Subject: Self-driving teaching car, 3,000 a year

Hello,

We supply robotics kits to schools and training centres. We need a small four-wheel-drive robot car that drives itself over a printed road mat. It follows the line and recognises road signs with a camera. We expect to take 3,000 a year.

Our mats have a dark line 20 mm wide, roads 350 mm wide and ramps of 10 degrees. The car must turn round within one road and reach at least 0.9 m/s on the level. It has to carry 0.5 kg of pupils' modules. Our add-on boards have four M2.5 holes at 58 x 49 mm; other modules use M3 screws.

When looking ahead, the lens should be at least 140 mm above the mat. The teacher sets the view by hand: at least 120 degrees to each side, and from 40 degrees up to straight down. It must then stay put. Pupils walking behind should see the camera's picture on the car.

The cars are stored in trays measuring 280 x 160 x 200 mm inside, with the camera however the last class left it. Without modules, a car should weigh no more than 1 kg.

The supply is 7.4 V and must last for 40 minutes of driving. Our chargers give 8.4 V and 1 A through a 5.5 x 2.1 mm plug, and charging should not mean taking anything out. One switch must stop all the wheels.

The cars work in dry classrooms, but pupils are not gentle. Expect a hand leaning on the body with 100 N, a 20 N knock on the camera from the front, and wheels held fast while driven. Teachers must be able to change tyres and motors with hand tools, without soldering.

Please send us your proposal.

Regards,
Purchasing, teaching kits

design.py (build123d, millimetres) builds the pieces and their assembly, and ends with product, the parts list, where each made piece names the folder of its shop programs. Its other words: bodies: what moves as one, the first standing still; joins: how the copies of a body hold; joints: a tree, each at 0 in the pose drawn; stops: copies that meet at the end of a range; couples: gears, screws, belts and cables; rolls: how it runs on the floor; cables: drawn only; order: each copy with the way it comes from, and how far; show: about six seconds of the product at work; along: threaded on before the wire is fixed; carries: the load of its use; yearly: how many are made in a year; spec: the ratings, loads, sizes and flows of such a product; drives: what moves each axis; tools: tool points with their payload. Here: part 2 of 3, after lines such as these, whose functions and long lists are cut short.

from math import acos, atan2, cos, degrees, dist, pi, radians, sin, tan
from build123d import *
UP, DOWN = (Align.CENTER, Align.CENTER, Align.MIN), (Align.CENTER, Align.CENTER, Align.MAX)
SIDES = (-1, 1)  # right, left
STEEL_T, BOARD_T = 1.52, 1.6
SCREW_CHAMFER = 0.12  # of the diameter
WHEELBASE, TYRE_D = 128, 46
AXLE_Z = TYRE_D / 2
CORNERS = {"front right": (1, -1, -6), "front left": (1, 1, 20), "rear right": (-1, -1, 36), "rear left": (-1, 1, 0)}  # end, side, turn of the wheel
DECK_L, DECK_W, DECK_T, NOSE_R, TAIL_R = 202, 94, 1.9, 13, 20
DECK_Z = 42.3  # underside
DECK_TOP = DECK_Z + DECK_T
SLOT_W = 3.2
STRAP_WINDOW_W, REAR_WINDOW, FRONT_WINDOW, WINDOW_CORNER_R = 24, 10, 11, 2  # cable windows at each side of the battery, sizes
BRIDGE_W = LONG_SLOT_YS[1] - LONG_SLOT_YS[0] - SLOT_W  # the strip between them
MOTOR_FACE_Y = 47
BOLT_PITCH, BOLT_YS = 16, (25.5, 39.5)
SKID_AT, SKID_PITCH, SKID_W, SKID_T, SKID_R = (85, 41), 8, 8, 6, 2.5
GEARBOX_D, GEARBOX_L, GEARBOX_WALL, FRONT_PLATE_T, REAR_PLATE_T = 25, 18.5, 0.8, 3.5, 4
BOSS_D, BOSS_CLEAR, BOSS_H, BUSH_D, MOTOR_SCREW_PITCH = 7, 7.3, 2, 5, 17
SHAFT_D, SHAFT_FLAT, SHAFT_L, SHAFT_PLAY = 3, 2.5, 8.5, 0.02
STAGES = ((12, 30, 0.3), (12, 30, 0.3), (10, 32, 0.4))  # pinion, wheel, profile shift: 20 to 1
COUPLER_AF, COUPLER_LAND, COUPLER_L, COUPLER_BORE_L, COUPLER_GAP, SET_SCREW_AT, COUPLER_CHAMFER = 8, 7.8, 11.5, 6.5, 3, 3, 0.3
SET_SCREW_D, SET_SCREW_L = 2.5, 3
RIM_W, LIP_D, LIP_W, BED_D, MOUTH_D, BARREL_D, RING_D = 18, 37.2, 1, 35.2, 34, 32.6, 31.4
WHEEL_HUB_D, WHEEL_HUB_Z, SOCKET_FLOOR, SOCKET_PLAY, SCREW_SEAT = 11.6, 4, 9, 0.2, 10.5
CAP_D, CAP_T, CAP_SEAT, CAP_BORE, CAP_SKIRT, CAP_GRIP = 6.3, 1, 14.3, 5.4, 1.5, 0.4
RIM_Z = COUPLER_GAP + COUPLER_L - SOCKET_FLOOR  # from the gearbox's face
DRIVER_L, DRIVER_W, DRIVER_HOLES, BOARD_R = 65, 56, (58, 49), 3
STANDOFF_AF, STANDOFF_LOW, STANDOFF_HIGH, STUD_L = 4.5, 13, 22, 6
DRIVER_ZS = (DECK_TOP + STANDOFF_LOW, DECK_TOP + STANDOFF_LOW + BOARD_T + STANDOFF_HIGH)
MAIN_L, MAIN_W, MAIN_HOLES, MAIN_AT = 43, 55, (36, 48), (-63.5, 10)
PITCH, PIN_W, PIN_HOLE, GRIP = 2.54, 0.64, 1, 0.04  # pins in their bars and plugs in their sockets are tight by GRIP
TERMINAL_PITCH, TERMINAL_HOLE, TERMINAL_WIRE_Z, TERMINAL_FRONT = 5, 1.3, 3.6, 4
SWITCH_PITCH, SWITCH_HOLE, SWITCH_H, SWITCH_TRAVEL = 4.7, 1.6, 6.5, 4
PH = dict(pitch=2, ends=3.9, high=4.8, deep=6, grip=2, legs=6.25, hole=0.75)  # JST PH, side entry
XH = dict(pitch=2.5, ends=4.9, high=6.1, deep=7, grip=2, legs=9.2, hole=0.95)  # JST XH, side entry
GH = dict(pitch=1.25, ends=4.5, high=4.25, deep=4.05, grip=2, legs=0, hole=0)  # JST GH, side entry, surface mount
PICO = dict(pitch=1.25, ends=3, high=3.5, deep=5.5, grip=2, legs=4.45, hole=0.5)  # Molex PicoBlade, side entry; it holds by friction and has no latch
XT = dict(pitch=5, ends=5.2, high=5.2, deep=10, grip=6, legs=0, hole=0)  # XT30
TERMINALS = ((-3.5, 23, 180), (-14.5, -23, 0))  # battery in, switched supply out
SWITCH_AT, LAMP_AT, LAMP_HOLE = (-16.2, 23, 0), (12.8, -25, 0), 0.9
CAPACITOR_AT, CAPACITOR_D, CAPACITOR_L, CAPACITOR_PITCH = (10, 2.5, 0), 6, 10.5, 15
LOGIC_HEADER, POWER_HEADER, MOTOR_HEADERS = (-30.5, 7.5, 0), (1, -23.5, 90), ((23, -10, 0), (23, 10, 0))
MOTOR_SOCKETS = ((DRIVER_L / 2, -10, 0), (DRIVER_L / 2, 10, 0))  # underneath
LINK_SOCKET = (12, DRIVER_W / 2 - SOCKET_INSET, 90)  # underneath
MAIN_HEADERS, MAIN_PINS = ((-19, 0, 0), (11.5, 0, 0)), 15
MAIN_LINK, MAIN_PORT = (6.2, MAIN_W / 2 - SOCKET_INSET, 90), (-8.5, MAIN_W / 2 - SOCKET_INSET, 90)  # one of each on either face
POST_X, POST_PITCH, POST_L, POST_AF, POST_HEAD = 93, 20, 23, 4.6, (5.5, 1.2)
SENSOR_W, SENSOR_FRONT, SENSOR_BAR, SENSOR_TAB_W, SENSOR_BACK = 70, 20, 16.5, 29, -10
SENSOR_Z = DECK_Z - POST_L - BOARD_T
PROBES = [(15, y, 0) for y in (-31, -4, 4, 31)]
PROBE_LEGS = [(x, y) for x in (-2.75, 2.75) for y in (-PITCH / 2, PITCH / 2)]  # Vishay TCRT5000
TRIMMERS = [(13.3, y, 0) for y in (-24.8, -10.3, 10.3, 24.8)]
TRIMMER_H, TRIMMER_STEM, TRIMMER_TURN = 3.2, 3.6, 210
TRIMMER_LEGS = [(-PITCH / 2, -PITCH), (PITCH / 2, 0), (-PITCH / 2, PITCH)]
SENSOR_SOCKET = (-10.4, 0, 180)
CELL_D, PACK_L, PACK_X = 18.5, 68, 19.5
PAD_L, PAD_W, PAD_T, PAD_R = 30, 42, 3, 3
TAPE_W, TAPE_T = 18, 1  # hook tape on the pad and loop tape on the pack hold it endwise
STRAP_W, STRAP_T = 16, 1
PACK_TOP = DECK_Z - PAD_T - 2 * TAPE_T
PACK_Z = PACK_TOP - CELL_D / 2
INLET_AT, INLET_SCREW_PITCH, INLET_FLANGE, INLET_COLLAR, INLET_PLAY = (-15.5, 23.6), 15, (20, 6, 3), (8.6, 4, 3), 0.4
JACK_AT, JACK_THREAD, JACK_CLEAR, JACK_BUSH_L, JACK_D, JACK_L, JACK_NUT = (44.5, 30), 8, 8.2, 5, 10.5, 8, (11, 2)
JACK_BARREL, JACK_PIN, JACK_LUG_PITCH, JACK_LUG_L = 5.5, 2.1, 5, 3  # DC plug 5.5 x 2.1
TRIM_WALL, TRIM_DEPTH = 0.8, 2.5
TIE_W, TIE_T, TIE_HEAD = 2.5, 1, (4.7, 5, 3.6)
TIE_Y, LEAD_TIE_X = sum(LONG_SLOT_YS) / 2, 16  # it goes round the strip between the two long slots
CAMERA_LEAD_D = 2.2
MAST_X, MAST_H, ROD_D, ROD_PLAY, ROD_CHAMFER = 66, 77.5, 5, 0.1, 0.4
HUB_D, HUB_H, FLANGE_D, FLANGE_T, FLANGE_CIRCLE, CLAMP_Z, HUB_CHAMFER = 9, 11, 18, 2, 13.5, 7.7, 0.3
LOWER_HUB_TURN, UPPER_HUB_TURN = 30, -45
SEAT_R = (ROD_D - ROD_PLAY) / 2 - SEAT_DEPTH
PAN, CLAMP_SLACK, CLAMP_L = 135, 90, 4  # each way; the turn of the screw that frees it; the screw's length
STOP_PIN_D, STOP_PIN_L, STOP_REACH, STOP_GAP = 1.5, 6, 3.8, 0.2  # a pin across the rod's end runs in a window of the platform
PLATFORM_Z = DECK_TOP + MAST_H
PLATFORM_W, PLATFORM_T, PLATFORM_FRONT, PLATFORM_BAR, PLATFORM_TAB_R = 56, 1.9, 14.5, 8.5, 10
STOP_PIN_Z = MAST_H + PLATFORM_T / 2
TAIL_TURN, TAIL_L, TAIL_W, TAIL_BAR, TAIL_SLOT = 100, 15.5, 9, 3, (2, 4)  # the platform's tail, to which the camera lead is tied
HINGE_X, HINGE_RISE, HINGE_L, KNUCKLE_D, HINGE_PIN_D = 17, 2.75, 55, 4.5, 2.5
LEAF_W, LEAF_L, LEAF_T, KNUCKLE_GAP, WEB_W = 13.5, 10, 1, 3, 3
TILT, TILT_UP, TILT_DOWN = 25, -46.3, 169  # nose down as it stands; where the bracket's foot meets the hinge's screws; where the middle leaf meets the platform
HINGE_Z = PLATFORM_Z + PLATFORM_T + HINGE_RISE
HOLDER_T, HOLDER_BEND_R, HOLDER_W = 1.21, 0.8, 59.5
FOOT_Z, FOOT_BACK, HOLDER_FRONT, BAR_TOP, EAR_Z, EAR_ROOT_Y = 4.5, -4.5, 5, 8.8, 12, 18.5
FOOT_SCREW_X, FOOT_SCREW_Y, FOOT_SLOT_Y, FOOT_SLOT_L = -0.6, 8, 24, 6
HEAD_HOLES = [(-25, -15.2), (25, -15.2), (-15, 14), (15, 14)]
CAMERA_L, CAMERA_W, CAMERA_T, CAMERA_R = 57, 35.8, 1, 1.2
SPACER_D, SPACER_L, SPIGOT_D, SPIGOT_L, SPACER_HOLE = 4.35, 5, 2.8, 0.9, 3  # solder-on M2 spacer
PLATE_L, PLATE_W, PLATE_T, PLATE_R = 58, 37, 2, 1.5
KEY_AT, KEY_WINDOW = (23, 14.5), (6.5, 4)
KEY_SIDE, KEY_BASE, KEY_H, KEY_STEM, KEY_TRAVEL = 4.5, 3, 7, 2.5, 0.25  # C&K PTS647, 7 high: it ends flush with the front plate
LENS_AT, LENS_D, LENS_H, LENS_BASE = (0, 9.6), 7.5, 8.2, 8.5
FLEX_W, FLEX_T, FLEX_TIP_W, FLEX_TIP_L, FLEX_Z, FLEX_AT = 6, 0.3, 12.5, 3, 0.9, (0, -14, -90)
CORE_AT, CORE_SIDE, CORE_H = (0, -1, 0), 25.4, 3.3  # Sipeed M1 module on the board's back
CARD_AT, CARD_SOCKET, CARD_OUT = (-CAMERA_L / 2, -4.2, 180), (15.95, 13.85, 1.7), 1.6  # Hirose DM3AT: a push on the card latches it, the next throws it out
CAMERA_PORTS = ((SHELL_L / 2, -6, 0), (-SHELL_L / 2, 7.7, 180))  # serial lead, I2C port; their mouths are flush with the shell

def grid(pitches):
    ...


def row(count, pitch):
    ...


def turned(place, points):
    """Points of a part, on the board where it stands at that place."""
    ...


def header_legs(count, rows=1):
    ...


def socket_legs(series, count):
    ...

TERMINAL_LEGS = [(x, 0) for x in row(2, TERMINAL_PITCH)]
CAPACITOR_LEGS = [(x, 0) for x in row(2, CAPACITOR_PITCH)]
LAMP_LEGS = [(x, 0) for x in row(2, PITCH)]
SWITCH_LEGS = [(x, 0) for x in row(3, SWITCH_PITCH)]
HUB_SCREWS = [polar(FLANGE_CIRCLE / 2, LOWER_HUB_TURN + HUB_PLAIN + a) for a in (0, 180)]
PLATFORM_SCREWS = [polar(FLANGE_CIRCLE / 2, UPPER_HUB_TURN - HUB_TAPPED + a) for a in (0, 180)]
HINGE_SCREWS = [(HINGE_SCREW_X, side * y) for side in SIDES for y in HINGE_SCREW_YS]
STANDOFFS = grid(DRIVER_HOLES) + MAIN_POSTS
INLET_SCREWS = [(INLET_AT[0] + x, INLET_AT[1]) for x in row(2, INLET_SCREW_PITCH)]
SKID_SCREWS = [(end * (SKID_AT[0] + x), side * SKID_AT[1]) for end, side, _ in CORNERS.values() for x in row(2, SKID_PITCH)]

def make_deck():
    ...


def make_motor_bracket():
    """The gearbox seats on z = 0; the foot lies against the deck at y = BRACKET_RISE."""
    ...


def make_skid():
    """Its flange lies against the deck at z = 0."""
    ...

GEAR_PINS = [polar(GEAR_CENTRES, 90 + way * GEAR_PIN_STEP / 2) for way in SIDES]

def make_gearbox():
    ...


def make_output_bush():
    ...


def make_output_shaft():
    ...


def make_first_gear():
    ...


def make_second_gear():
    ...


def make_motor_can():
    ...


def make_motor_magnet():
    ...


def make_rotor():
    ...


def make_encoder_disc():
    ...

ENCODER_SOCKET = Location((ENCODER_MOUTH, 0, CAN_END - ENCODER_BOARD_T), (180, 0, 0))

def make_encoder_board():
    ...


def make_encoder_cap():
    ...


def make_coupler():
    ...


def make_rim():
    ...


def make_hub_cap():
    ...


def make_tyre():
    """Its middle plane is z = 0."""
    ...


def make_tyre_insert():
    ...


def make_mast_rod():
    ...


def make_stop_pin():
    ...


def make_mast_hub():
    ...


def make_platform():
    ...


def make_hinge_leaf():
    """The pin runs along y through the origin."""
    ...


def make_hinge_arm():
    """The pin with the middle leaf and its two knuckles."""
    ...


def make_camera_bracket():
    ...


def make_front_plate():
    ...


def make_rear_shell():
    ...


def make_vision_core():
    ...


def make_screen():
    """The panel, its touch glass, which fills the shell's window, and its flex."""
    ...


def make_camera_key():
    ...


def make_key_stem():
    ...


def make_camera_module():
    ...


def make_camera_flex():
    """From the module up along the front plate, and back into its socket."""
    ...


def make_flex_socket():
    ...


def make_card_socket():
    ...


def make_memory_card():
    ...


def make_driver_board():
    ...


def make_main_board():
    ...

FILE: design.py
def make_sensor_board():
    with BuildPart() as board:
        with BuildSketch() as plan:
            with Locations((SENSOR_FRONT - SENSOR_BAR / 2, 0)):
                Rectangle(SENSOR_BAR, SENSOR_W)
            with Locations((SENSOR_BACK, 0)):
                Rectangle(SENSOR_FRONT - SENSOR_BACK, SENSOR_TAB_W, align=(Align.MIN, Align.CENTER))
            fillet(plan.vertices(), 1.5)
        extrude(amount=BOARD_T)
        for d, points in ((SLOT_W, [(0, y) for y in row(2, POST_PITCH)]), (XH["hole"], turned(SENSOR_SOCKET, socket_legs(XH, 6))),
                          (PIN_HOLE, [p for places, legs in ((PROBES, PROBE_LEGS), (TRIMMERS, TRIMMER_LEGS)) for at in places for p in turned(at, legs)])):
            with Locations(*points):
                Hole(d / 2)
    return board.part


def make_camera_board():
    with BuildPart() as board:
        with BuildSketch():
            RectangleRounded(CAMERA_L, CAMERA_W, CAMERA_R)
        extrude(amount=CAMERA_T)
        with Locations(*HEAD_HOLES):
            Hole(SPACER_HOLE / 2)
        with Locations(*[p for at in CAMERA_PORTS for p in turned(at, socket_legs(PICO, 4))]):
            Hole(PICO["hole"] / 2)
    return board.part


def header_bar(count, rows=1):
    with BuildPart() as bar:
        with BuildSketch():
            with Locations(*[(0, y) for y in row(count, PITCH)]):
                Rectangle(rows * PITCH, PITCH - 0.5)
            Rectangle(rows * PITCH - 0.6, count * PITCH)
            with Locations(*header_legs(count, rows)):
                Rectangle(PIN_W - GRIP, PIN_W - GRIP, mode=Mode.SUBTRACT)
        extrude(amount=PITCH)
    return bar.part


def header_pins(count, rows=1):
    with BuildPart() as pins:
        with Locations(*[(x, y, -3) for x, y in header_legs(count, rows)]):
            Box(PIN_W, PIN_W, 3 + PITCH + 6, align=UP)
    return pins.part


def make_terminal_housing():
    """The wires enter from -y."""
    with BuildPart() as housing:
        with BuildSketch(Plane.YZ):
            Polygon((-TERMINAL_FRONT, 0), (3.6, 0), (3.6, 6.4), (2.6, 10), (-2.8, 10), (-TERMINAL_FRONT, 6.4), align=None)
        extrude(amount=TERMINAL_PITCH, both=True)
        with Locations(*TERMINAL_LEGS):
            with Locations((0, -TERMINAL_FRONT, 1.2)):
                Box(3.8, TERMINAL_FRONT + 2.4, 5, align=(Align.CENTER, Align.MIN, Align.MIN), mode=Mode.SUBTRACT)
            with Locations((0, 0, 6)):
                Cylinder(1.85, 4, align=UP, mode=Mode.SUBTRACT)
            Hole(0.5)
    return housing.part


def make_terminal_clamps():
    with BuildPart() as clamps:
        with Locations(*[(x, y, 1.2) for x, y in TERMINAL_LEGS]):
            Box(3.8, 4.8, 5, align=UP)
            Cylinder(1.75, 8, align=UP)  # screw
            Cylinder(0.5, 4.8, align=DOWN)  # leg
        with Locations(*[(x, y, TERMINAL_WIRE_Z) for x, y in TERMINAL_LEGS]):
            Box(2.8, 5, 3, mode=Mode.SUBTRACT)
        with Locations((0, 0, 9.2)):
            Box(2 * TERMINAL_PITCH, 0.6, 1.4, mode=Mode.SUBTRACT)
    return clamps.part


def make_switch_body():
    with BuildPart() as body:
        Box(12.7, 6.7, SWITCH_H, align=UP)
        with Locations((0, 0, SWITCH_H)):
            Box(4 + SWITCH_TRAVEL, 3.2, 1, align=DOWN, mode=Mode.SUBTRACT)
        with Locations((0, 0, SWITCH_H - 1)):
            Box(12, 4.6, 1.5, align=DOWN, mode=Mode.SUBTRACT)
        with Locations(*SWITCH_LEGS):
            Box(1.2, 0.5, 3.2, align=DOWN)
    return body.part


def make_switch_lever():
    with BuildPart() as lever:
        with Locations((0, 0, SWITCH_H - 2.45)):
            Box(4, 3.1, 8, align=UP)
            Box(7.8, 4.5, 1.4, align=UP)
        chamfer(lever.edges().group_by(Axis.Z)[-1], 0.3)
    return lever.part


def make_bulk_capacitor():
    with BuildPart() as capacitor:
        with Locations((0, 0, CAPACITOR_D / 2)):
            Cylinder(CAPACITOR_D / 2, CAPACITOR_L, rotation=(0, 90, 0))
            fillet(capacitor.edges().filter_by(GeomType.CIRCLE), 0.6)
            Cylinder(0.3, CAPACITOR_PITCH + 0.6, rotation=(0, 90, 0))
            with Locations(*CAPACITOR_LEGS):
                Cylinder(0.25, CAPACITOR_D, align=DOWN)
    return capacitor.part


def make_power_lamp():
    with BuildPart() as lamp:
        Cylinder(1.5, 3.8, align=UP)
        fillet(lamp.edges().sort_by(Axis.Z)[-1], 0.8)
        Cylinder(1.9, 1, align=UP)
        with Locations(*LAMP_LEGS):
            Box(0.5, 0.5, 2.8, align=DOWN)
    return lamp.part


def socket_width(series, count):
    return (count - 1) * series["pitch"] + series["ends"]


def plug_nose(series, count, more=0):
    """What of a plug lies inside its socket, with the rib that keys it."""
    length = series["deep"] - (2 if series is PICO else 1)
    with BuildPart(mode=Mode.PRIVATE) as nose:
        with Locations((-length / 2, 0, 0.6)):
            Box(length, socket_width(series, count) - 1.2 + more, series["high"] - 1.2, align=UP)
            Box(length, max(series["pitch"] * (count - 2), 2), series["high"] - 0.6, align=UP)
    return nose.part


def socket(series, count):
    with BuildPart(mode=Mode.PRIVATE) as housing:
        Box(series["deep"], socket_width(series, count), series["high"], align=(Align.MAX, Align.CENTER, Align.MIN))
        add(plug_nose(series, count), mode=Mode.SUBTRACT)
        if series is PICO:
            with Locations(*socket_legs(series, count)):
                Box(0.3, 0.3, 2.3, align=DOWN)
        elif series["legs"]:
            with Locations(*[(x, y, series["high"] / 2) for x, y in socket_legs(series, count)]):
                Box(0.5, 0.5, series["high"] / 2 + 3, align=DOWN)
                Box(series["legs"] - series["deep"] + 0.5, 0.5, 0.5, align=(Align.MIN, Align.CENTER, Align.MAX))
    return housing.part


def make_sensor_socket():
    with BuildPart() as housing:
        add(socket(XH, 6))
        with Locations((0, 0, XH["high"] - 1.6)):  # a slit in each end wall
            Box(XH["deep"], socket_width(XH, 6), 0.9, mode=Mode.SUBTRACT)
    return housing.part


def plug(series, count):
    with BuildPart() as housing:
        add(plug_nose(series, count, GRIP))
        with Locations((0, 0, 0.3)):
            Box(series["grip"], socket_width(series, count), series["high"] - 0.3, align=(Align.MIN, Align.CENTER, Align.MIN))
    return housing.part


def make_line_probe():
    with BuildPart() as probe:
        Box(10.2, 5.8, 3.5, align=UP)
        chamfer(probe.edges().filter_by(Axis.Z), 0.8)
        Box(0.8, 4, 6.5, align=UP)  # wall between emitter and receiver
        with Locations(*PROBE_LEGS):
            Box(0.5, 0.5, 2.8, align=DOWN)
    return probe.part


def make_probe_lenses():
    with BuildPart() as lenses:
        with Locations((-2.3, 0, 3.5), (2.3, 0, 3.5)):
            Cylinder(1.5, 2.7, align=UP)
        fillet(lenses.edges().group_by(Axis.Z)[-1], 1.2)
    return lenses.part


def make_trimmer():
    with BuildPart() as trimmer:
        Box(6.6, 6.6, TRIMMER_H, align=UP)
        with Locations((0, 0, TRIMMER_H)):
            Hole(TRIMMER_STEM / 2 + 0.03, TRIMMER_H / 2)
        with Locations(*TRIMMER_LEGS):
            Cylinder(0.3, 2.8, align=DOWN)
    return trimmer.part


def make_trimmer_knob():
    with BuildPart() as knob:
        with Locations((0, 0, TRIMMER_H / 2)):
            Cylinder(TRIMMER_STEM / 2, TRIMMER_H, align=UP)
        with BuildSketch(Plane.XY.offset(TRIMMER_H + 0.8)):
            Circle(2.7)
            with PolarLocations(2.8, 14):
                Circle(0.3, mode=Mode.SUBTRACT)
        extrude(amount=5.4)
    return knob.part


# ---------------------------------------------------------------- battery and what guards the leads

def make_battery():
    with BuildPart() as battery:
        with BuildSketch(Plane.XZ):
            SlotCenterToCenter(CELL_D, CELL_D)
        extrude(amount=PACK_L / 2, both=True)
        fillet(battery.faces().filter_by(Plane.XZ).edges(), 1)
    return battery.part


def make_battery_pad():
    with BuildPart() as pad:
        with BuildSketch():
            RectangleRounded(PAD_L, PAD_W, PAD_R)
        extrude(amount=PAD_T)
    return pad.part


def make_battery_tape():
    with BuildPart() as tape:
        Box(TAPE_W, PAD_W, TAPE_T, align=UP)
    return tape.part


def make_battery_strap():
    """Round the pack and the bridge of deck between the two windows."""
    with BuildPart() as strap:
        with BuildSketch(Plane.XZ):
            for more, mode in ((STRAP_T, Mode.ADD), (0, Mode.SUBTRACT)):
                SlotCenterToCenter(CELL_D, CELL_D + 2 * more, mode=mode)
                Rectangle(2 * (CELL_D + more), DECK_TOP - PACK_Z + more, align=(Align.CENTER, Align.MIN), mode=mode)
        extrude(amount=STRAP_W / 2, both=True)
        fillet(strap.edges().filter_by(Axis.Y).group_by(Axis.Z)[-1], STRAP_T)
    return strap.part


def make_battery_socket():
    """XT30 with a flange and two M2 nuts. Its mouth faces +x; the collar round its solder cups passes through the deck."""
    with BuildPart() as housing:
        add(socket(XT, 2))
        back = Plane((-XT["deep"], 0, XT["high"] / 2), (0, 1, 0), (1, 0, 0))
        with BuildSketch(back):
            SlotOverall(*INLET_FLANGE[:2])
            with GridLocations(INLET_SCREW_PITCH, 0, 2, 1):
                Circle(1, mode=Mode.SUBTRACT)  # M2
        extrude(amount=INLET_FLANGE[2])
        add(plug_nose(XT, 2), mode=Mode.SUBTRACT)
        with BuildSketch(back):
            SlotOverall(*INLET_COLLAR[:2])
        extrude(amount=-INLET_COLLAR[2])
    return housing.part


def make_charging_jack():
    """It goes into the deck from below; its shoulder is z = 0."""
    with BuildPart() as jack:
        Cylinder(JACK_D / 2, JACK_L, align=DOWN)
        Cylinder(JACK_THREAD / 2, JACK_BUSH_L, align=UP)
        chamfer(jack.edges().sort_by(Axis.Z)[-1], 0.4)
        with BuildSketch(Plane.XY.offset(JACK_BUSH_L)):
            Circle(JACK_BARREL / 2 + 0.1)
            Circle(JACK_PIN / 2 - 0.05, mode=Mode.SUBTRACT)
        extrude(amount=-9.5, mode=Mode.SUBTRACT)
        with Locations(*[(x, 0, -JACK_L) for x in row(2, JACK_LUG_PITCH)]):
            Box(0.5, 2, JACK_LUG_L, align=DOWN)
    return jack.part


def make_edge_trim():
    """A channel over the deck's edge, which lies along y; the deck is on its +x side."""
    with BuildPart() as trim:
        with BuildSketch(Plane.XZ) as section:
            with Locations((-TRIM_WALL, 0)):
                Rectangle(TRIM_WALL + TRIM_DEPTH, DECK_T + 2 * TRIM_WALL, align=(Align.MIN, Align.CENTER))
            fillet(section.vertices().group_by(Axis.X)[0], 1.5 * TRIM_WALL)
            Rectangle(TRIM_DEPTH, DECK_T, align=(Align.MIN, Align.CENTER), mode=Mode.SUBTRACT)
        extrude(amount=STRAP_WINDOW_W / 2 - WINDOW_CORNER_R, both=True)
    return trim.part


def cable_tie(corners):
    """Drawn tight round a bundle along x, whose corners on one side are given from below as y and z; its head hangs underneath."""
    with BuildPart() as tie:
        with BuildSketch(Plane.YZ):
            bundle = Polygon(*corners, *[(-y, z) for y, z in reversed(corners)], align=None)
            offset(amount=TIE_T)
            add(bundle, mode=Mode.SUBTRACT)
        extrude(amount=TIE_W / 2, both=True)
        with Locations((0, 0, corners[0][1])):
            Box(*TIE_HEAD, align=DOWN)
            with Locations((0, 0, -TIE_HEAD[2] / 2 - TIE_T / 2)):
                Box(TIE_W + 0.4, TIE_HEAD[1], TIE_T + 0.4, mode=Mode.SUBTRACT)  # the eye with the pawl
    return tie.part


def make_lead_tie():
    return cable_tie([(BRIDGE_W / 2, 0), (BRIDGE_W / 2, DECK_T), (CAMERA_LEAD_D / 2, DECK_T + CAMERA_LEAD_D)])


def make_platform_tie():
    return cable_tie([(TAIL_BAR / 2, 0), (TAIL_BAR / 2, PLATFORM_T), (CAMERA_LEAD_D / 2, PLATFORM_T + CAMERA_LEAD_D)])


# ---------------------------------------------------------------- fasteners

PAN_HEADS = {2: (4, 1.6), 2.5: (5, 2.1), 3: (5.6, 2.4)}  # ISO 7045: across, high
M2_NUT = (4, 1.6)  # ISO 4032: across flats, high


def screw(d, length, head=None, collar=0):
    across, high = head or PAN_HEADS[d]
    with BuildPart() as part:
        Cylinder(across / 2, high, align=UP)
        fillet(part.edges().sort_by(Axis.Z)[-1], 0.55 * high)
        if collar:
            Cylinder(collar / 2, 0.8, align=UP)
        Cylinder(d / 2, length, align=DOWN)
        chamfer(part.edges().sort_by(Axis.Z)[0], SCREW_CHAMFER * d)
        with BuildSketch(Plane.XZ, Plane.YZ):  # cross recess
            Polygon((-0.5 * d, high), (-0.15 * d, 0.35 * high), (0.15 * d, 0.35 * high), (0.5 * d, high), align=None)
        extrude(amount=0.1 * d, both=True, mode=Mode.SUBTRACT)
    return part.part


def make_set_screw():
    with BuildPart() as part:
        Cylinder(SET_SCREW_D / 2, SET_SCREW_L, align=DOWN)
        chamfer(part.edges().sort_by(Axis.Z)[0], 0.3)
        with BuildSketch():
            RegularPolygon(0.65, 6, major_radius=False)
        extrude(amount=-1.2, mode=Mode.SUBTRACT)
    return part.part


def hexagon(d, across, length, stud=0):
    """A nut or a standoff, standing on z = 0."""
    with BuildPart() as part:
        Cylinder(0.59 * across, length, align=UP)
        chamfer(part.edges().filter_by(GeomType.CIRCLE), 0.08 * across)
        with BuildSketch():
            RegularPolygon(across / 2, 6, major_radius=False, rotation=30)
        extrude(amount=length, mode=Mode.INTERSECT)
        with Locations((0, 0, length)):
            Hole(d / 2, stud or length)
        if stud:
            Cylinder(d / 2, stud, align=DOWN)
    return part.part


def make_camera_spacer():
    with BuildPart() as spacer:
        Cylinder(SPACER_D / 2, SPACER_L, align=UP)
        Cylinder(SPIGOT_D / 2, SPIGOT_L, align=DOWN)
        Hole(1)  # M2
    return spacer.part


# ---------------------------------------------------------------- places

FLIP = Rot(180, 0, 0)


def on_top(board, place):
    return board * Location((*place[:2], BOARD_T), (0, 0, place[2]))


def on_camera(place):
    return HEAD * Location((*place[:2], CAMERA_T), (0, 0, place[2]))


def beneath(board, place):
    return board * Location((*place[:2], 0), (0, 0, place[2])) * FLIP


def gear_turns(wheel):
    """The turn of the rotor and the two cluster gears at which their teeth mesh with the output gear's."""
    axes, turns = [(0, 0), *GEAR_PINS, (0, 0)], [wheel]
    for (small, large, _), a, b in reversed(list(zip(STAGES, axes, axes[1:]))):
        line = degrees(atan2(a[1] - b[1], a[0] - b[0]))
        turns.insert(0, line + 180 + 180 / small + (line - turns[0]) * large / small)
    return turns[:3]


# A bracket's z points outward and its y up; each motor is turned so that its socket faces the middle of the car
BRACKETS = [Plane((end * WHEELBASE / 2, side * MOTOR_FACE_Y, AXLE_Z), (-side, 0, 0), (0, side, 0)).location for end, side, _ in CORNERS.values()]
MOTOR_TURNS = [0 if end == side else 180 for end, side, _ in CORNERS.values()]
MOTORS = [at * Rot(0, 0, turn) for at, turn in zip(BRACKETS, MOTOR_TURNS)]
WHEELS = [at * Rot(0, 0, corner[2]) for at, corner in zip(BRACKETS, CORNERS.values())]
GEAR_TURNS = [gear_turns(corner[2] - turn) for corner, turn in zip(CORNERS.values(), MOTOR_TURNS)]
BOLTS = [(end * WHEELBASE / 2 + x, side * y) for end, side, _ in CORNERS.values() for x in row(2, BOLT_PITCH) for y in BOLT_YS]
SKIDS = [Location((end * SKID_AT[0], side * SKID_AT[1], DECK_Z), (0, 0, 90 - 90 * end)) for end, side, _ in CORNERS.values()]
DRIVERS = [Pos(0, 0, z) for z in DRIVER_ZS]
MAIN = Pos(*MAIN_AT, DRIVER_ZS[0])
SENSOR = Pos(POST_X, 0, SENSOR_Z)
HUBS = [Pos(MAST_X, 0, DECK_TOP) * Rot(0, 0, LOWER_HUB_TURN), Pos(MAST_X, 0, PLATFORM_Z) * Rot(0, 0, UPPER_HUB_TURN) * FLIP]
PLATFORM = Pos(MAST_X, 0, PLATFORM_Z)
CLAMPS = [at * Location((SEAT_R + CLAMP_L, 0, CLAMP_Z), (0, 90, 0)) for at in HUBS]
PLATFORM_TIE = PLATFORM * Rot(0, 0, TAIL_TURN) * Pos(TAIL_L - TAIL_BAR / 2, 0) * Rot(0, 0, 90)
HOLDER = Pos(MAST_X + HINGE_X, 0, HINGE_Z) * Rot(0, TILT, 0)
HEAD = HOLDER * Plane((HOLDER_FRONT - HOLDER_T - PLATE_T - SPACER_L - CAMERA_T, 0, EAR_Z - HEAD_HOLES[0][1]), (0, 1, 0), (1, 0, 0)).location
PLATE_Z = CAMERA_T + SPACER_L
KEYS = [on_camera((side * KEY_AT[0], KEY_AT[1], 0)) for side in SIDES]
MOTOR_PORTS = [beneath(board, at) for board in DRIVERS for at in MOTOR_SOCKETS]
LINK_PORTS = [*[beneath(board, LINK_SOCKET) for board in DRIVERS], beneath(MAIN, MAIN_LINK), on_top(MAIN, MAIN_LINK)]
SERIAL_PORT, HEAD_PORTS = on_top(MAIN, MAIN_PORT), [on_camera(at) for at in CAMERA_PORTS]
LINE_PORT, SENSOR_PORT = beneath(MAIN, MAIN_PORT), on_top(SENSOR, SENSOR_SOCKET)
TERMINAL_PLACES = [on_top(board, at) for board in DRIVERS for at in TERMINALS]
BATTERY_PORT = Plane((*INLET_AT, DECK_Z - XT["deep"]), (0, 0, -1), (0, 1, 0)).location * Pos(0, 0, -XT["high"] / 2)
JACK = Pos(*JACK_AT, DECK_Z)
TRIMS = [Pos(PACK_X, 0, DECK_Z + DECK_T / 2) * Rot(0, 0, turn) * Pos(CELL_D + window, 0) for turn, window in ((0, FRONT_WINDOW), (180, REAR_WINDOW))]

if __name__ == "__main__":
    bracket, skid, coupler, rim, hub_cap, tyre, insert = make_motor_bracket(), make_skid(), make_coupler(), make_rim(), make_hub_cap(), make_tyre(), make_tyre_insert()
    gearbox, bush, shaft, first_gear, second_gear = make_gearbox(), make_output_bush(), make_output_shaft(), make_first_gear(), make_second_gear()
    can, magnet, rotor, disc, encoder, encoder_cap = make_motor_can(), make_motor_magnet(), make_rotor(), make_encoder_disc(), make_encoder_board(), make_encoder_cap()
    driver, terminal, clamps, switch, lever = make_driver_board(), make_terminal_housing(), make_terminal_clamps(), make_switch_body(), make_switch_lever()
    capacitor, lamp = make_bulk_capacitor(), make_power_lamp()
    logic, motor_row, power, main_row = [(header_bar(*size), header_pins(*size)) for size in ((8,), (6,), (6, 2), (MAIN_PINS,))]
    motor_socket, motor_plug, link_socket, link_plug, camera_socket, camera_plug = [f(*size) for size in ((PH, 6), (GH, 10), (PICO, 4)) for f in (socket, plug)]
    probe, lenses, trimmer, knob = make_line_probe(), make_probe_lenses(), make_trimmer(), make_trimmer_knob()
    hub, leaf, spacer, trim, tape, key, stem = make_mast_hub(), make_hinge_leaf(), make_camera_spacer(), make_edge_trim(), make_battery_tape(), make_camera_key(), make_key_stem()
    low, high, post = hexagon(2.5, STANDOFF_AF, STANDOFF_LOW), hexagon(2.5, STANDOFF_AF, STANDOFF_HIGH, STUD_L), hexagon(3, POST_AF, POST_L)
    nut_m2, set_screw, collar_screw, board_screw, post_screw = hexagon(2, *M2_NUT), make_set_screw(), screw(3, 6, collar=7), screw(2.5, 5, (4.5, 1.1)), screw(3, 6, POST_HEAD)
    m2x3, m2x4, m2x5, m2x6, m2x8, m25x6, m3x5, m3x6 = [screw(*size) for size in ((2, 3), (2, 4), (2, 5), (2, 6), (2, 8), (2.5, 6), (3, 5), (3, 6))]
    assembly = Compound(children=[
        Pos(0, 0, DECK_Z) * make_deck(),  # Deck-1
        *[at * bracket for at in BRACKETS],  # Motor bracket
        *[Pos(x, y, DECK_TOP) * collar_screw for x, y in BOLTS],  # Bracket screw
        *[at * skid for at in SKIDS],  # Skid
        *[Pos(x, y, DECK_TOP) * m3x6 for x, y in SKID_SCREWS],  # Skid screw
        *[at * gearbox for at in MOTORS],  # Gearbox
        *[at * bush for at in MOTORS],  # Output bush
        *[at * shaft for at in WHEELS],  # Output shaft
        *[at * Pos(*GEAR_PINS[0]) * Rot(0, 0, turns[1]) * first_gear for at, turns in zip(MOTORS, GEAR_TURNS)],  # First gear
        *[at * Pos(*GEAR_PINS[1]) * Rot(0, 0, turns[2]) * second_gear for at, turns in zip(MOTORS, GEAR_TURNS)],  # Second gear
        *[at * can for at in MOTORS],  # Motor can
        *[at * Rot(0, 0, turn) * magnet for at in MOTORS for turn in (20, 200)],  # Motor magnet
        *[at * Rot(0, 0, turns[0]) * rotor for at, turns in zip(MOTORS, GEAR_TURNS)],  # Rotor
        *[at * disc for at in MOTORS],  # Encoder disc
        *[at * encoder for at in MOTORS],  # Encoder board
        *[at * encoder_cap for at in MOTORS],  # Encoder cap
        *[at * Pos(x, 0, STEEL_T) * m3x5 for at in BRACKETS for x in row(2, MOTOR_SCREW_PITCH)],  # Motor screw
        *[at * Pos(0, 0, COUPLER_GAP) * coupler for at in WHEELS],  # Coupler
        *[at * Location((SHAFT_FLAT - SHAFT_D / 2 + SET_SCREW_L, 0, COUPLER_GAP + SET_SCREW_AT), (0, 90, 0)) * set_screw for at in WHEELS],  # Set screw
        *[at * Pos(0, 0, RIM_Z) * rim for at in WHEELS],  # Rim
        *[at * Pos(0, 0, RIM_Z + RIM_W / 2) * insert for at in WHEELS],  # Tyre insert
        *[at * Pos(0, 0, RIM_Z + RIM_W / 2) * tyre for at in WHEELS],  # Tyre
        *[at * Pos(0, 0, RIM_Z + SCREW_SEAT) * m25x6 for at in WHEELS],  # Wheel screw
        *[at * Pos(0, 0, RIM_Z + CAP_SEAT) * hub_cap for at in WHEELS],  # Hub cap
        *[Pos(x, y, DECK_TOP) * low for x, y in STANDOFFS],  # Low standoff
        *[Pos(x, y, DECK_Z) * FLIP * m25x6 for x, y in STANDOFFS],  # Standoff screw
        *[on_top(DRIVERS[0], (x, y, 0)) * high for x, y in grid(DRIVER_HOLES)],  # High standoff
        *[on_top(board, (x, y, 0)) * board_screw for board, holes in ((DRIVERS[1], DRIVER_HOLES), (MAIN, MAIN_HOLES)) for x, y in grid(holes)],  # Board screw
        *[at * driver for at in DRIVERS],  # Driver board
        *[at * terminal for at in TERMINAL_PLACES],  # Terminal block
        *[at * clamps for at in TERMINAL_PLACES],  # Terminal clamps
        *[on_top(board, SWITCH_AT) * switch for board in DRIVERS],  # Power switch
        *[on_top(board, SWITCH_AT) * Pos(-SWITCH_TRAVEL / 2, 0) * lever for board in DRIVERS],  # Switch lever
        *[on_top(board, CAPACITOR_AT) * capacitor for board in DRIVERS],  # Bulk capacitor
        *[on_top(board, LAMP_AT) * lamp for board in DRIVERS],  # Power lamp
        *[on_top(board, LOGIC_HEADER) * logic[0] for board in DRIVERS],  # Logic header
        *[on_top(board, LOGIC_HEADER) * logic[1] for board in DRIVERS],  # Logic header pins
        *[on_top(board, POWER_HEADER) * power[0] for board in DRIVERS],  # Power header
        *[on_top(board, POWER_HEADER) * power[1] for board in DRIVERS],  # Power header pins
        *[on_top(board, at) * motor_row[0] for board in DRIVERS for at in MOTOR_HEADERS],  # Motor header
        *[on_top(board, at) * motor_row[1] for board in DRIVERS for at in MOTOR_HEADERS],  # Motor header pins
        *[at * motor_socket for at in MOTOR_PORTS],  # Motor socket
        *[at * motor_plug for at in MOTOR_PORTS + [motor * ENCODER_SOCKET for motor in MOTORS]],  # Motor plug
        *[at * link_socket for at in LINK_PORTS],  # Link socket
        *[at * link_plug for at in LINK_PORTS],  # Link plug
        MAIN * make_main_board(),  # Main board-1
        *[on_top(MAIN, at) * main_row[0] for at in MAIN_HEADERS],  # Port header
        *[on_top(MAIN, at) * main_row[1] for at in MAIN_HEADERS],  # Port header pins
        SERIAL_PORT * socket(GH, 4),  # Serial socket-1
        SERIAL_PORT * plug(GH, 4),  # Serial plug-1
        LINE_PORT * socket(GH, 6),  # Line socket-1
        LINE_PORT * plug(GH, 6),  # Line plug-1
        SENSOR * make_sensor_board(),  # Sensor board-1
        *[beneath(SENSOR, at) * probe for at in PROBES],  # Line probe
        *[beneath(SENSOR, at) * lenses for at in PROBES],  # Probe lenses
        *[on_top(SENSOR, at) * trimmer for at in TRIMMERS],  # Trimmer
        *[on_top(SENSOR, at) * knob for at in TRIMMERS],  # Trimmer knob
        SENSOR_PORT * make_sensor_socket(),  # Sensor socket-1
        SENSOR_PORT * plug(XH, 6),  # Sensor plug-1
        *[on_top(SENSOR, (0, y, 30)) * post for y in row(2, POST_PITCH)],  # Sensor post
        *[at * Pos(0, y) * post_screw for at in (SENSOR * FLIP, Pos(POST_X, 0, DECK_TOP)) for y in row(2, POST_PITCH)],  # Post screw
        Pos(PACK_X, 0, DECK_Z - PAD_T) * make_battery_pad(),  # Battery pad-1
        Pos(PACK_X, 0, PACK_TOP + TAPE_T) * tape,  # Hook tape-1
        Pos(PACK_X, 0, PACK_TOP) * tape,  # Loop tape-1
        Pos(PACK_X, 0, PACK_Z) * make_battery(),  # Battery-1

        Pos(PACK_X, 0, PACK_Z) * make_battery_strap(),  # Battery strap-1
        BATTERY_PORT * make_battery_socket(),  # Battery socket-1
        BATTERY_PORT * plug(XT, 2),  # Battery plug-1
        *[Pos(x, y, DECK_TOP) * m2x5 for x, y in INLET_SCREWS],  # Socket screw
        JACK * make_charging_jack(),  # Charging jack-1
        JACK * Pos(0, 0, DECK_T) * hexagon(JACK_THREAD, *JACK_NUT),  # Jack nut-1
        Pos(LEAD_TIE_X, TIE_Y, DECK_Z) * make_lead_tie(),  # Lead tie-1
        PLATFORM_TIE * make_platform_tie(),  # Platform tie-1
        *[at * trim for at in TRIMS],  # Edge trim
        *[at * hub for at in HUBS],  # Mast hub
        *[Pos(MAST_X + x, y, DECK_TOP + FLANGE_T) * m2x6 for x, y in HUB_SCREWS],  # Hub screw
        *[Pos(MAST_X + x, y, DECK_Z) * FLIP * nut_m2 for x, y in HUB_SCREWS],  # Hub nut
        Pos(MAST_X, 0, DECK_TOP) * make_mast_rod(),  # Mast rod-1
        Location((MAST_X - STOP_REACH, 0, DECK_TOP + STOP_PIN_Z), (0, -90, 0)) * make_stop_pin(),  # Stop pin-1
        *[at * m2x4 for at in CLAMPS],  # Clamp screw
        PLATFORM * make_platform(),  # Platform-1
        *[PLATFORM * Pos(x, y, PLATFORM_T) * m2x4 for x, y in PLATFORM_SCREWS],  # Platform screw
        *[Pos(MAST_X + HINGE_X, y, HINGE_Z) * leaf for y in row(2, HINGE_L - LEAF_W)],  # Hinge leaf
        *[PLATFORM * Pos(x, y, PLATFORM_T + LEAF_T) * m2x4 for x, y in HINGE_SCREWS],  # Hinge screw
        HOLDER * make_hinge_arm(),  # Hinge arm-1
        HOLDER * make_camera_bracket(),  # Camera bracket-1
        *[HOLDER * Pos(FOOT_SCREW_X, side * FOOT_SCREW_Y, FOOT_Z + HOLDER_T) * m2x3 for side in SIDES],  # Foot screw
        HEAD * make_camera_board(),  # Camera board-1
        *[on_camera((x, y, 0)) * spacer for x, y in HEAD_HOLES],  # Camera spacer
        beneath(HEAD, CORE_AT) * make_vision_core(),  # Vision core-1
        *[at * key for at in KEYS],  # Camera key
        *[at * stem for at in KEYS],  # Key stem
        *[at * camera_socket for at in HEAD_PORTS],  # Camera socket
        HEAD_PORTS[0] * camera_plug,  # Camera plug-1
        on_camera((*LENS_AT, 0)) * make_camera_module(),  # Camera module-1
        on_camera((0, 0, 0)) * make_camera_flex(),  # Camera flex-1
        on_camera(FLEX_AT) * make_flex_socket(),  # Flex socket-1
        on_camera(CARD_AT) * make_card_socket(),  # Card socket-1
        on_camera(CARD_AT) * make_memory_card(),  # Memory card-1
        HEAD * make_screen(),  # Touch screen-1
        HEAD * make_rear_shell(),  # Rear shell-1
        HEAD * Pos(0, 0, PLATE_Z) * make_front_plate(),  # Front plate-1
        *[HEAD * Pos(x, y, PLATE_Z + PLATE_T + HOLDER_T) * m2x8 for x, y in HEAD_HOLES[:2]],  # Ear screw
        *[HEAD * Pos(x, y, PLATE_Z + PLATE_T) * m2x6 for x, y in HEAD_HOLES[2:]],  # Plate screw
    ])


# ---------------------------------------------------------------- product

PITCHES = {2: 0.4, 2.5: 0.45, 3: 0.5, JACK_THREAD: 0.75}


def copies(name, *numbers):
    return [f"{name}-{n}" for n in numbers]


def made(folder, material, finish):
    return {"folder": folder, "material": material, "finish": finish}


def bought(name, material, finish, grams, **more):
    return {"bought": name, "material": material, "finish": finish, "grams": grams, **more}


def thread(d, start, end, male=False):
    return {"male": male, "d": d, "pitch": PITCHES[d], "from": start, "to": end}


def spot(at, *point):
    return [round(v, 3) for v in (at * Pos(*point)).position]


def way(at, *direction):
    return [round(v, 5) for v in (at * Pos(*direction)).position - at.position]


def put(names, direction, travel=15):
    return {"put": names, "from": direction, "travel": travel}


ABOVE, BELOW, PLUG_PULL = [0, 0, 1], [0, 0, -1], 6
GEARMOTOR = "gear motor 310, 7.4 V, 1.4 A stalled, spur gearbox 25 mm 20:1, 450 rpm, 0.04 N m, Hall encoder, output shaft hardened to yield at 750 MPa or more"
MOTOR_PARTS = {"Gearbox": ("zinc", "zinc steel", 20), "Output bush": ("sintered bronze", "bronze", 0.6), "Output shaft": ("steel", "steel", 2), "First gear": ("steel", "steel", 1.2),
               "Second gear": ("steel", "steel", 1.1), "Motor can": ("steel", "zinc steel", 13), "Motor magnet": ("ferrite", "dark grey plastic", 3.7), "Rotor": ("steel", "copper", 11),
               "Encoder disc": ("ferrite", "dark grey plastic", 0.9), "Encoder board": ("FR4", "black plastic", 2), "Encoder cap": ("ABS", "black plastic", 1)}
HINGE = "torque hinge 55 mm, 0.1 N m, for M2"
HEADERS = {"Logic header": (1, 8), "Power header": (2, 6), "Motor header": (1, 6), "Port header": (1, MAIN_PINS)}
CONNECTORS = {"Motor": "JST PH 6-way, 2 A", "Link": "JST GH 10-way, 1 A", "Serial": "JST GH 4-way, 1 A", "Line": "JST GH 6-way, 1 A", "Sensor": "JST XH 6-way, 3 A",
              "Camera": "Molex PicoBlade 4-way, 1 A", "Battery": "XT30 2-way, 15 A"}
SCREWS = {"Motor screw": "M3x5", "Skid screw": "M3x6", "Socket screw": "M2x5", "Wheel screw": "M2.5x6", "Standoff screw": "M2.5x6", "Hub screw": "M2x6", "Clamp screw": "M2x4", "Platform screw": "M2x4",
          "Hinge screw": "M2x4", "Foot screw": "M2x3", "Ear screw": "M2x8", "Plate screw": "M2x6"}

pieces = {
    "Deck": made("deck", "aluminium 6061-T6", "aluminium"),
    "Motor bracket": made("motor_bracket", "steel DC01", "black paint"),
    "Skid": made("skid", "aluminium 6061-T6", "aluminium"),
    "Coupler": made("coupler", "brass C360", "brass"),
    "Rim": made("rim", "ABS", "#d3d9e2 paint"),
    "Hub cap": {**made("hub_cap", "TPE", "#d3d9e2 plastic"), "flexible": True},
    "Tyre": made("tyre", "rubber NR", "black rubber"),
    "Tyre insert": made("tyre_insert", "foam", "dark grey foam"),
    "Battery pad": made("battery_pad", "foam", "black foam"),
    "Mast rod": made("mast_rod", "free-cutting steel 11SMnPb30", "blackened steel"),
    "Mast hub": made("mast_hub", "brass C360", "nickel"),
    "Platform": made("platform", "steel DC01", "black paint"),
    "Camera bracket": made("camera_bracket", "steel DC01", "black paint"),
    "Front plate": made("front_plate", "acrylic", "#f4f7fa frosted clear"),
    "Rear shell": made("rear_shell", "ABS", "#f1f4f8 plastic"),
    **{f"{name} board": made(f"{name.lower()}_board", "FR4", "black plastic") for name in ("Driver", "Main", "Sensor", "Camera")},
    **{name: bought(GEARMOTOR, *rest) for name, rest in MOTOR_PARTS.items()},
    # Screws are bought with a nylon locking patch on the thread
    **{name: {"bought": f"ISO7045 {size}", "material": "steel", "finish": "nickel"} for name, size in SCREWS.items()},
    "Set screw": {"bought": "ISO4026 M2.5x3"},
    "Hub nut": {"bought": "ISO4032 M2"},
    "Stop pin": bought("slotted spring pin ISO 8752, 1.5 x 6", "spring steel", "blackened steel", 0.05),
    "Bracket screw": bought("pan head screw with collar DIN 967 M3 x 6, cross recess", "steel", "nickel", 0.8, threads=[thread(3, [0, 0, 0], [0, 0, -6], True)]),
    "Post screw": bought("wafer head screw M3 x 6, cross recess", "steel", "nickel", 0.5, threads=[thread(3, [0, 0, 0], [0, 0, -6], True)]),
    "Board screw": bought("wafer head screw M2.5 x 5, cross recess", "steel", "nickel", 0.3, threads=[thread(2.5, [0, 0, 0], [0, 0, -5], True)]),
    "Low standoff": bought("hexagon standoff M2.5 x 13, female-female, 4.5 across flats", "brass", "brass", 1.4, threads=[thread(2.5, [0, 0, 0], [0, 0, STANDOFF_LOW])]),
    "High standoff": bought("hexagon standoff M2.5 x 22 + 6, male-female, 4.5 across flats", "brass", "brass", 3.2,
                            threads=[thread(2.5, [0, 0, 0], [0, 0, -STUD_L], True), thread(2.5, [0, 0, STANDOFF_HIGH], [0, 0, STANDOFF_HIGH - STUD_L])]),
    "Sensor post": bought("hexagon standoff M3 x 23, female-female, 4.6 across flats", "brass", "brass", 2.4, threads=[thread(3, [0, 0, 0], [0, 0, POST_L])]),
    "Camera spacer": bought("solder-on standoff M2 x 5, round", "steel", "tin", 0.5, threads=[thread(2, [0, 0, SPACER_L], [0, 0, -SPIGOT_L])]),
    "Terminal block": bought("terminal block, 2 poles, pcb 5.00 mm, 300 V, 10 A", "pa66", "#1f6fe0 plastic", 0.5),
    "Terminal clamps": bought("terminal block, 2 poles, pcb 5.00 mm, 300 V, 10 A", "brass", "tin", 1.2),
    "Power switch": bought("slide switch SPDT 12.7 x 6.7, 4 mm travel, 6 A", "pa66", "black plastic", 1.5),
    "Switch lever": bought("slide switch SPDT 12.7 x 6.7, 4 mm travel, 6 A", "pom", "black plastic", 0.2),
    **{name + part: bought(f"pin header {rows}x{count}, 2.54 mm pitch", material, finish, round(grams * rows * count, 2))
       for name, (rows, count) in HEADERS.items() for part, material, finish, grams in (("", "pbt", "black plastic", 0.02), (" pins", "brass", "tin", 0.04))},
    **{f"{name} {part}": bought(f"{kind}, keyed {part}", "pa66", "white plastic", 0.4) for name, kind in CONNECTORS.items() for part in ("socket", "plug")},
    "Bulk capacitor": bought("electrolytic capacitor 220 uF 16 V, axial, 6 x 10", "aluminium", "black plastic", 0.7),
    "Power lamp": bought("LED 3 mm, red, flat top, 2 V", "epoxy", "#d81e2c plastic", 0.1),
    "Line probe": bought("infrared reflex sensor TCRT5000", "PC", "black plastic", 0.3),
    "Probe lenses": bought("infrared reflex sensor TCRT5000", "epoxy", "#23408e plastic", 0.05),
    **{name: bought("trimmer 10k with knob, 6.6 mm", "pbt", "black plastic", 0.25) for name in ("Trimmer", "Trimmer knob")},
    "Battery": bought("lithium-ion battery pack 2S 18650, 7.4 V, 2 Ah, with balancing protection board, thermistor and charging lead", "PVC", "black plastic", 94),
    "Battery strap": bought("hook-and-loop strap 16 x 200", "fabric", "black fabric", 2, flexible=True),
    **{name: bought("self-adhesive hook-and-loop tape, 18 x 42", "fabric", "black fabric", 0.3) for name in ("Hook tape", "Loop tape")},
    "Charging jack": bought("DC jack 5.5 x 2.1, rear mount, M8 x 0.75, 24 V 3 A", "pbt", "black plastic", 2, threads=[thread(JACK_THREAD, [0, 0, 0], [0, 0, JACK_BUSH_L], True)]),
    "Jack nut": bought("panel nut M8 x 0.75, 11 across flats", "brass", "nickel", 0.9, threads=[thread(JACK_THREAD, [0, 0, 0], [0, 0, JACK_NUT[1]])]),
    **{name: bought("cable tie 2.5 x 100, nylon, 80 N", "pa66", "black plastic", 0.3, flexible=True) for name in ("Platform tie", "Lead tie")},
    "Edge trim": bought("self-adhesive rubber edge trim for 2 mm sheet, cut to 20", "rubber", "black rubber", 0.2, flexible=True),
    "Hinge leaf": bought(HINGE, "steel", "nickel", 1.9),
    "Hinge arm": bought(HINGE, "steel", "nickel", 7, threads=[thread(2, [FOOT_SCREW_X, side * FOOT_SCREW_Y, FOOT_Z], [FOOT_SCREW_X, side * FOOT_SCREW_Y, KNUCKLE_D / 2 + 0.15]) for side in SIDES]),
    "Vision core": bought("Sipeed M1 module: K210 processor with flash, clock and supplies, 5 V", "FR4", "tin", 4),
    **{name: bought("tactile switch PTS647, 4.5 x 4.5 x 7, surface mount, 1.8 N", "pa66", "black plastic", 0.1) for name in ("Camera key", "Key stem")},
    "Camera module": bought("camera module OV2640, 2 megapixels, with flex", "PC", "black plastic", 0.9),
    "Camera flex": bought("camera module OV2640, 2 megapixels, with flex", "polyimide", "#e39a55 plastic", 0.1, flexible=True),
    "Flex socket": bought("FPC socket 24-way, 0.5 mm pitch, flip lock", "LCP", "#e8e0cc plastic", 0.3),
    "Card socket": bought("microSD socket, push-push", "stainless steel", "stainless steel", 0.5),
    "Memory card": bought("microSD card 32 GB", "epoxy", "#d8405a plastic", 0.3),
    "Touch screen": bought("2 inch LCD 320 x 240 with capacitive touch and backlight, ST7789V, 3.3 V, 8-bit bus at 1.8 V", "glass", "#14161c plastic", 10),
}
pieces["Gearbox"]["threads"] = [thread(3, [x, 0, 0], [x, 0, -FRONT_PLATE_T]) for x in row(2, MOTOR_SCREW_PITCH)]
pieces["Battery socket"].update(bought(f"{CONNECTORS['Battery']}, keyed panel socket with a flange and two M2 nuts", "pa66", "#e8b818 plastic", 1.5, threads=[
    thread(2, *[[x - XT["deep"], y, XT["high"] / 2] for x in (0, INLET_FLANGE[2])]) for y in row(2, INLET_SCREW_PITCH)]))

bodies, joints, couples, drives, joins, order = {"chassis": ["Deck-1"]}, [], [], [], [], []

for n, (corner, motor, wheel) in enumerate(zip(CORNERS, MOTORS, WHEELS), 1):
    out = way(motor, 0, 0, 1)
    train = [(f"{corner} rotor", "Rotor", (0, 0)), (f"{corner} first gear", "First gear", GEAR_PINS[0]), (f"{corner} second gear", "Second gear", GEAR_PINS[1]), (f"{corner} wheel", "Output shaft", (0, 0))]
    for name, piece, axis in train:
        bodies[name] = [f"{piece}-{n}"]
        joints.append({"name": name, "type": "hinge", "on": "chassis", "moves": name, "at": spot(motor, *axis, 0), "axis": [0, 1, 0]})
    bodies[f"{corner} rotor"] += [f"Encoder disc-{n}"]
    bodies[f"{corner} wheel"] += [f"{piece}-{n}" for piece in ("Coupler", "Set screw", "Rim", "Tyre", "Tyre insert", "Wheel screw", "Hub cap")]
    for (small, large, _), fast, slow in reversed(list(zip(STAGES, train, train[1:]))):
        couples.append({"follows": fast[0], "drive": slow[0], "ratio": -large / small, "between": [f"{fast[1]}-{n}", f"{slow[1]}-{n}"]})
    drives.append({"joint": f"{corner} wheel", "by": [f"Motor can-{n}", f"Rotor-{n}"], "rated": 0.04, "peak": 0.15, "speed": 2700, "brake": False})
    # The tyre is stretched on between the lips, and the plug is held by the friction of its contacts
    joins += [[f"Hub cap-{n}", f"Rim-{n}", "press"], [f"Tyre-{n}", f"Rim-{n}", "press"], [f"Motor plug-{n + 4}", f"Encoder board-{n}", "press"]]
    order += [{"group": f"{corner} drive", "steps": [
                  {"put": [f"{piece}-{n}" for piece in MOTOR_PARTS if piece != "Motor magnet"] + copies("Motor magnet", 2 * n - 1, 2 * n)},
                  put([f"Motor bracket-{n}"], out), put(copies("Motor screw", 2 * n - 1, 2 * n), out), put([f"Coupler-{n}"], out),
                  put([f"Set screw-{n}"], way(wheel, 1, 0, 0)), put([f"Motor plug-{n + 4}"], way(motor, 1, 0, 0))]},
              {"group": f"{corner} tyre and rim", "steps": [{"put": [f"Rim-{n}"]}, put([f"Tyre insert-{n}"], out, 25), put([f"Tyre-{n}"], out, 25)]}]


def populate(group, board, parts):
    """Solders each part, given as its copies and the side it comes from, to the board."""
    steps = [{"put": [board]}]
    for names, side in parts:
        steps.append(put(names, side))
        joins.append([names[0], board, "solder"])
    order.append({"group": group, "steps": steps})
    return steps


def plug_in(name, port, *path):
    """The step that seats a plug; the path leads from the socket's mouth back along the way that the plug is threaded."""
    joins.append([name, name.replace("plug", "socket"), "press"])  # held by its contacts, and pulled by hand
    return {"put": [name], "path": [way(port, PLUG_PULL, 0, 0), *path]} if path else put([name], way(port, 1, 0, 0))


def threaded_motor_plug(n):
    """A motor's free plug comes up through a window of the deck: the front one for the upper driver, the rear one for the lower."""
    x, y, z = spot(MOTOR_PORTS[n - 1], PLUG_PULL - 1.5, 0, PH["high"] / 2)
    window, level = (PACK_X + CELL_D + FRONT_WINDOW / 2, z) if n > 2 else (PACK_X - CELL_D - REAR_WINDOW / 2, DECK_TOP + PH["high"])
    moves = [[0, 0, level - z], [window - x, 0, 0], [0, -y, 0], [0, 0, -level]]
    return plug_in(f"Motor plug-{n}", MOTOR_PORTS[n - 1], *[move for move in moves if any(move)])


def header(name, n):
    joins.append([f"{name} pins-{n}", f"{name}-{n}", "press"])
    return [f"{name} pins-{n}", f"{name}-{n}"], ABOVE


for n, level in enumerate(("lower", "upper"), 1):
    pair = (2 * n - 1, 2 * n)
    populate(f"{level} driver", f"Driver board-{n}",
             [([f"Link socket-{n}"], BELOW), *[([f"Motor socket-{k}"], BELOW) for k in pair], *[([f"Terminal clamps-{k}", f"Terminal block-{k}"], ABOVE) for k in pair],
              ([f"Power switch-{n}", f"Switch lever-{n}"], ABOVE), ([f"Bulk capacitor-{n}"], ABOVE), ([f"Power lamp-{n}"], ABOVE),
              header("Logic header", n), header("Power header", n), *[header("Motor header", k) for k in pair]])
    bodies[f"{level} switch"] = [f"Switch lever-{n}"]
    joints.append({"name": f"{level} switch", "type": "slide", "on": "chassis", "moves": f"{level} switch", "at": spot(on_top(DRIVERS[n - 1], SWITCH_AT), 0, 0, SWITCH_H),
                   "axis": [1, 0, 0], "range": [0, SWITCH_TRAVEL], "holds_by": [f"Switch lever-{n}", f"Power switch-{n}"]})

populate("controller", "Main board-1",
         [(["Link socket-3"], BELOW), (["Line socket-1"], BELOW), (["Link socket-4"], ABOVE), (["Serial socket-1"], ABOVE), header("Port header", 1), header("Port header", 2)])
# The sensor's socket faces the front motors: its lead is plugged in before it is hung, and pulled after the two screws in the deck are out
populate("line sensor", "Sensor board-1",
         [*[([f"Line probe-{k}", f"Probe lenses-{k}"], BELOW) for k in range(1, 5)], *[([f"Trimmer-{k}", f"Trimmer knob-{k}"], ABOVE) for k in range(1, 5)], (["Sensor socket-1"], ABOVE)]
         ).extend([plug_in("Sensor plug-1", SENSOR_PORT), put(copies("Sensor post", 1, 2), ABOVE), put(copies("Post screw", 1, 2), BELOW)])
for k, at in enumerate(TRIMMERS, 1):
    bodies[f"threshold {k}"] = [f"Trimmer knob-{k}"]
    joints.append({"name": f"threshold {k}", "type": "hinge", "on": "chassis", "moves": f"threshold {k}", "at": spot(on_top(SENSOR, at), 0, 0, TRIMMER_H), "axis": [0, 0, 1],
                   "range": [-TRIMMER_TURN / 2, TRIMMER_TURN / 2], "holds_by": [f"Trimmer knob-{k}", f"Trimmer-{k}"]})
AHEAD, BEHIND = way(HEAD, 0, 0, 1), way(HEAD, 0, 0, -1)
populate("camera", "Camera board-1",
         [(["Vision core-1"], BEHIND), *[([f"Camera key-{k}", f"Key stem-{k}"], AHEAD) for k in (1, 2)],
          *[([name], AHEAD) for name in (*copies("Camera spacer", 1, 2, 3, 4), *copies("Camera socket", 1, 2), "Card socket-1", "Flex socket-1")], (["Touch screen-1"], BEHIND)]
         ).extend([put(["Camera module-1", "Camera flex-1"], AHEAD), put(["Rear shell-1"], BEHIND), put(["Front plate-1"], AHEAD), put(copies("Plate screw", 1, 2), AHEAD),
                   put(["Memory card-1"], [0, -1, 0])])
for k, (name, at) in enumerate(zip(("boot key", "reset key"), KEYS), 1):
    bodies[name] = [f"Key stem-{k}"]
    joints.append({"name": name, "type": "slide", "on": "head", "moves": name, "at": spot(at, 0, 0, KEY_BASE), "axis": BEHIND, "range": [0, KEY_TRAVEL],
                   "holds_by": [f"Key stem-{k}", f"Camera key-{k}"]})
# Camera and screen lie on double-sided tape, the card is held by its socket's latch, and the strap closes by hook and loop
joins += [["Camera module-1", "Camera board-1", "glue"], ["Touch screen-1", "Vision core-1", "glue"], ["Rear shell-1", "Camera board-1", "snap"], ["Memory card-1", "Card socket-1", "press"],
          ["Battery pad-1", "Deck-1", "glue"], ["Hook tape-1", "Battery pad-1", "glue"], ["Loop tape-1", "Battery-1", "glue"],
          ["Battery strap-1", "Battery-1", "tie"], ["Battery strap-1", "Deck-1", "tie"], ["Lead tie-1", "Deck-1", "tie"], ["Platform tie-1", "Platform-1", "tie"],
          ["Edge trim-1", "Deck-1", "glue"], ["Edge trim-2", "Deck-1", "glue"], ["Stop pin-1", "Mast rod-1", "press"]]

bodies["platform"] = ["Mast hub-2", "Platform-1", "Platform tie-1", *copies("Platform screw", 1, 2), *copies("Hinge leaf", 1, 2), *copies("Hinge screw", 1, 2, 3, 4)]
bodies["pan clamp"] = ["Clamp screw-2"]
bodies["head"] = ["Hinge arm-1", "Camera bracket-1", "Camera board-1", "Vision core-1", "Camera module-1", "Camera flex-1", "Flex socket-1", "Card socket-1", "Memory card-1", "Touch screen-1",
                  "Rear shell-1", "Front plate-1", "Camera plug-1", *copies("Camera socket", 1, 2), *copies("Camera key", 1, 2), *copies("Camera spacer", 1, 2, 3, 4),
                  *[f"{name} screw-{k}" for name in ("Foot", "Ear", "Plate") for k in (1, 2)]]
# Pan and tilt are set by hand. A quarter turn of the clamp screw frees the pan; its tip stays in the rod's groove, which keeps the head at its height
joints += [{"name": "pan", "type": "hinge", "on": "chassis", "moves": "platform", "at": [MAST_X, 0, PLATFORM_Z], "axis": [0, 0, 1], "range": [-PAN, PAN],
            "after": {"pan clamp": CLAMP_SLACK}, "holds_by": ["Clamp screw-2", "Mast rod-1"]},
           {"name": "pan clamp", "type": "screw", "on": "platform", "moves": "pan clamp", "at": spot(CLAMPS[1], 0, 0, 0), "axis": way(CLAMPS[1], 0, 0, 1), "pitch": PITCHES[2],
            "range": [0, 360 * CLAMP_L / PITCHES[2]], "comes_out": True},
           {"name": "tilt", "type": "hinge", "on": "platform", "moves": "head", "at": [MAST_X + HINGE_X, 0, HINGE_Z], "axis": [0, 1, 0], "range": [TILT_UP - TILT, TILT_DOWN - TILT],
            "holds_by": ["Hinge leaf-1", "Hinge arm-1"]}]
stops = [*[{"joint": "pan", "at": side * PAN, "between": ["Platform-1", "Stop pin-1"]} for side in SIDES],
         {"joint": "tilt", "at": TILT_UP - TILT, "between": ["Camera bracket-1", "Hinge screw-3"]}, {"joint": "tilt", "at": TILT_DOWN - TILT, "between": ["Hinge arm-1", "Platform-1"]}]
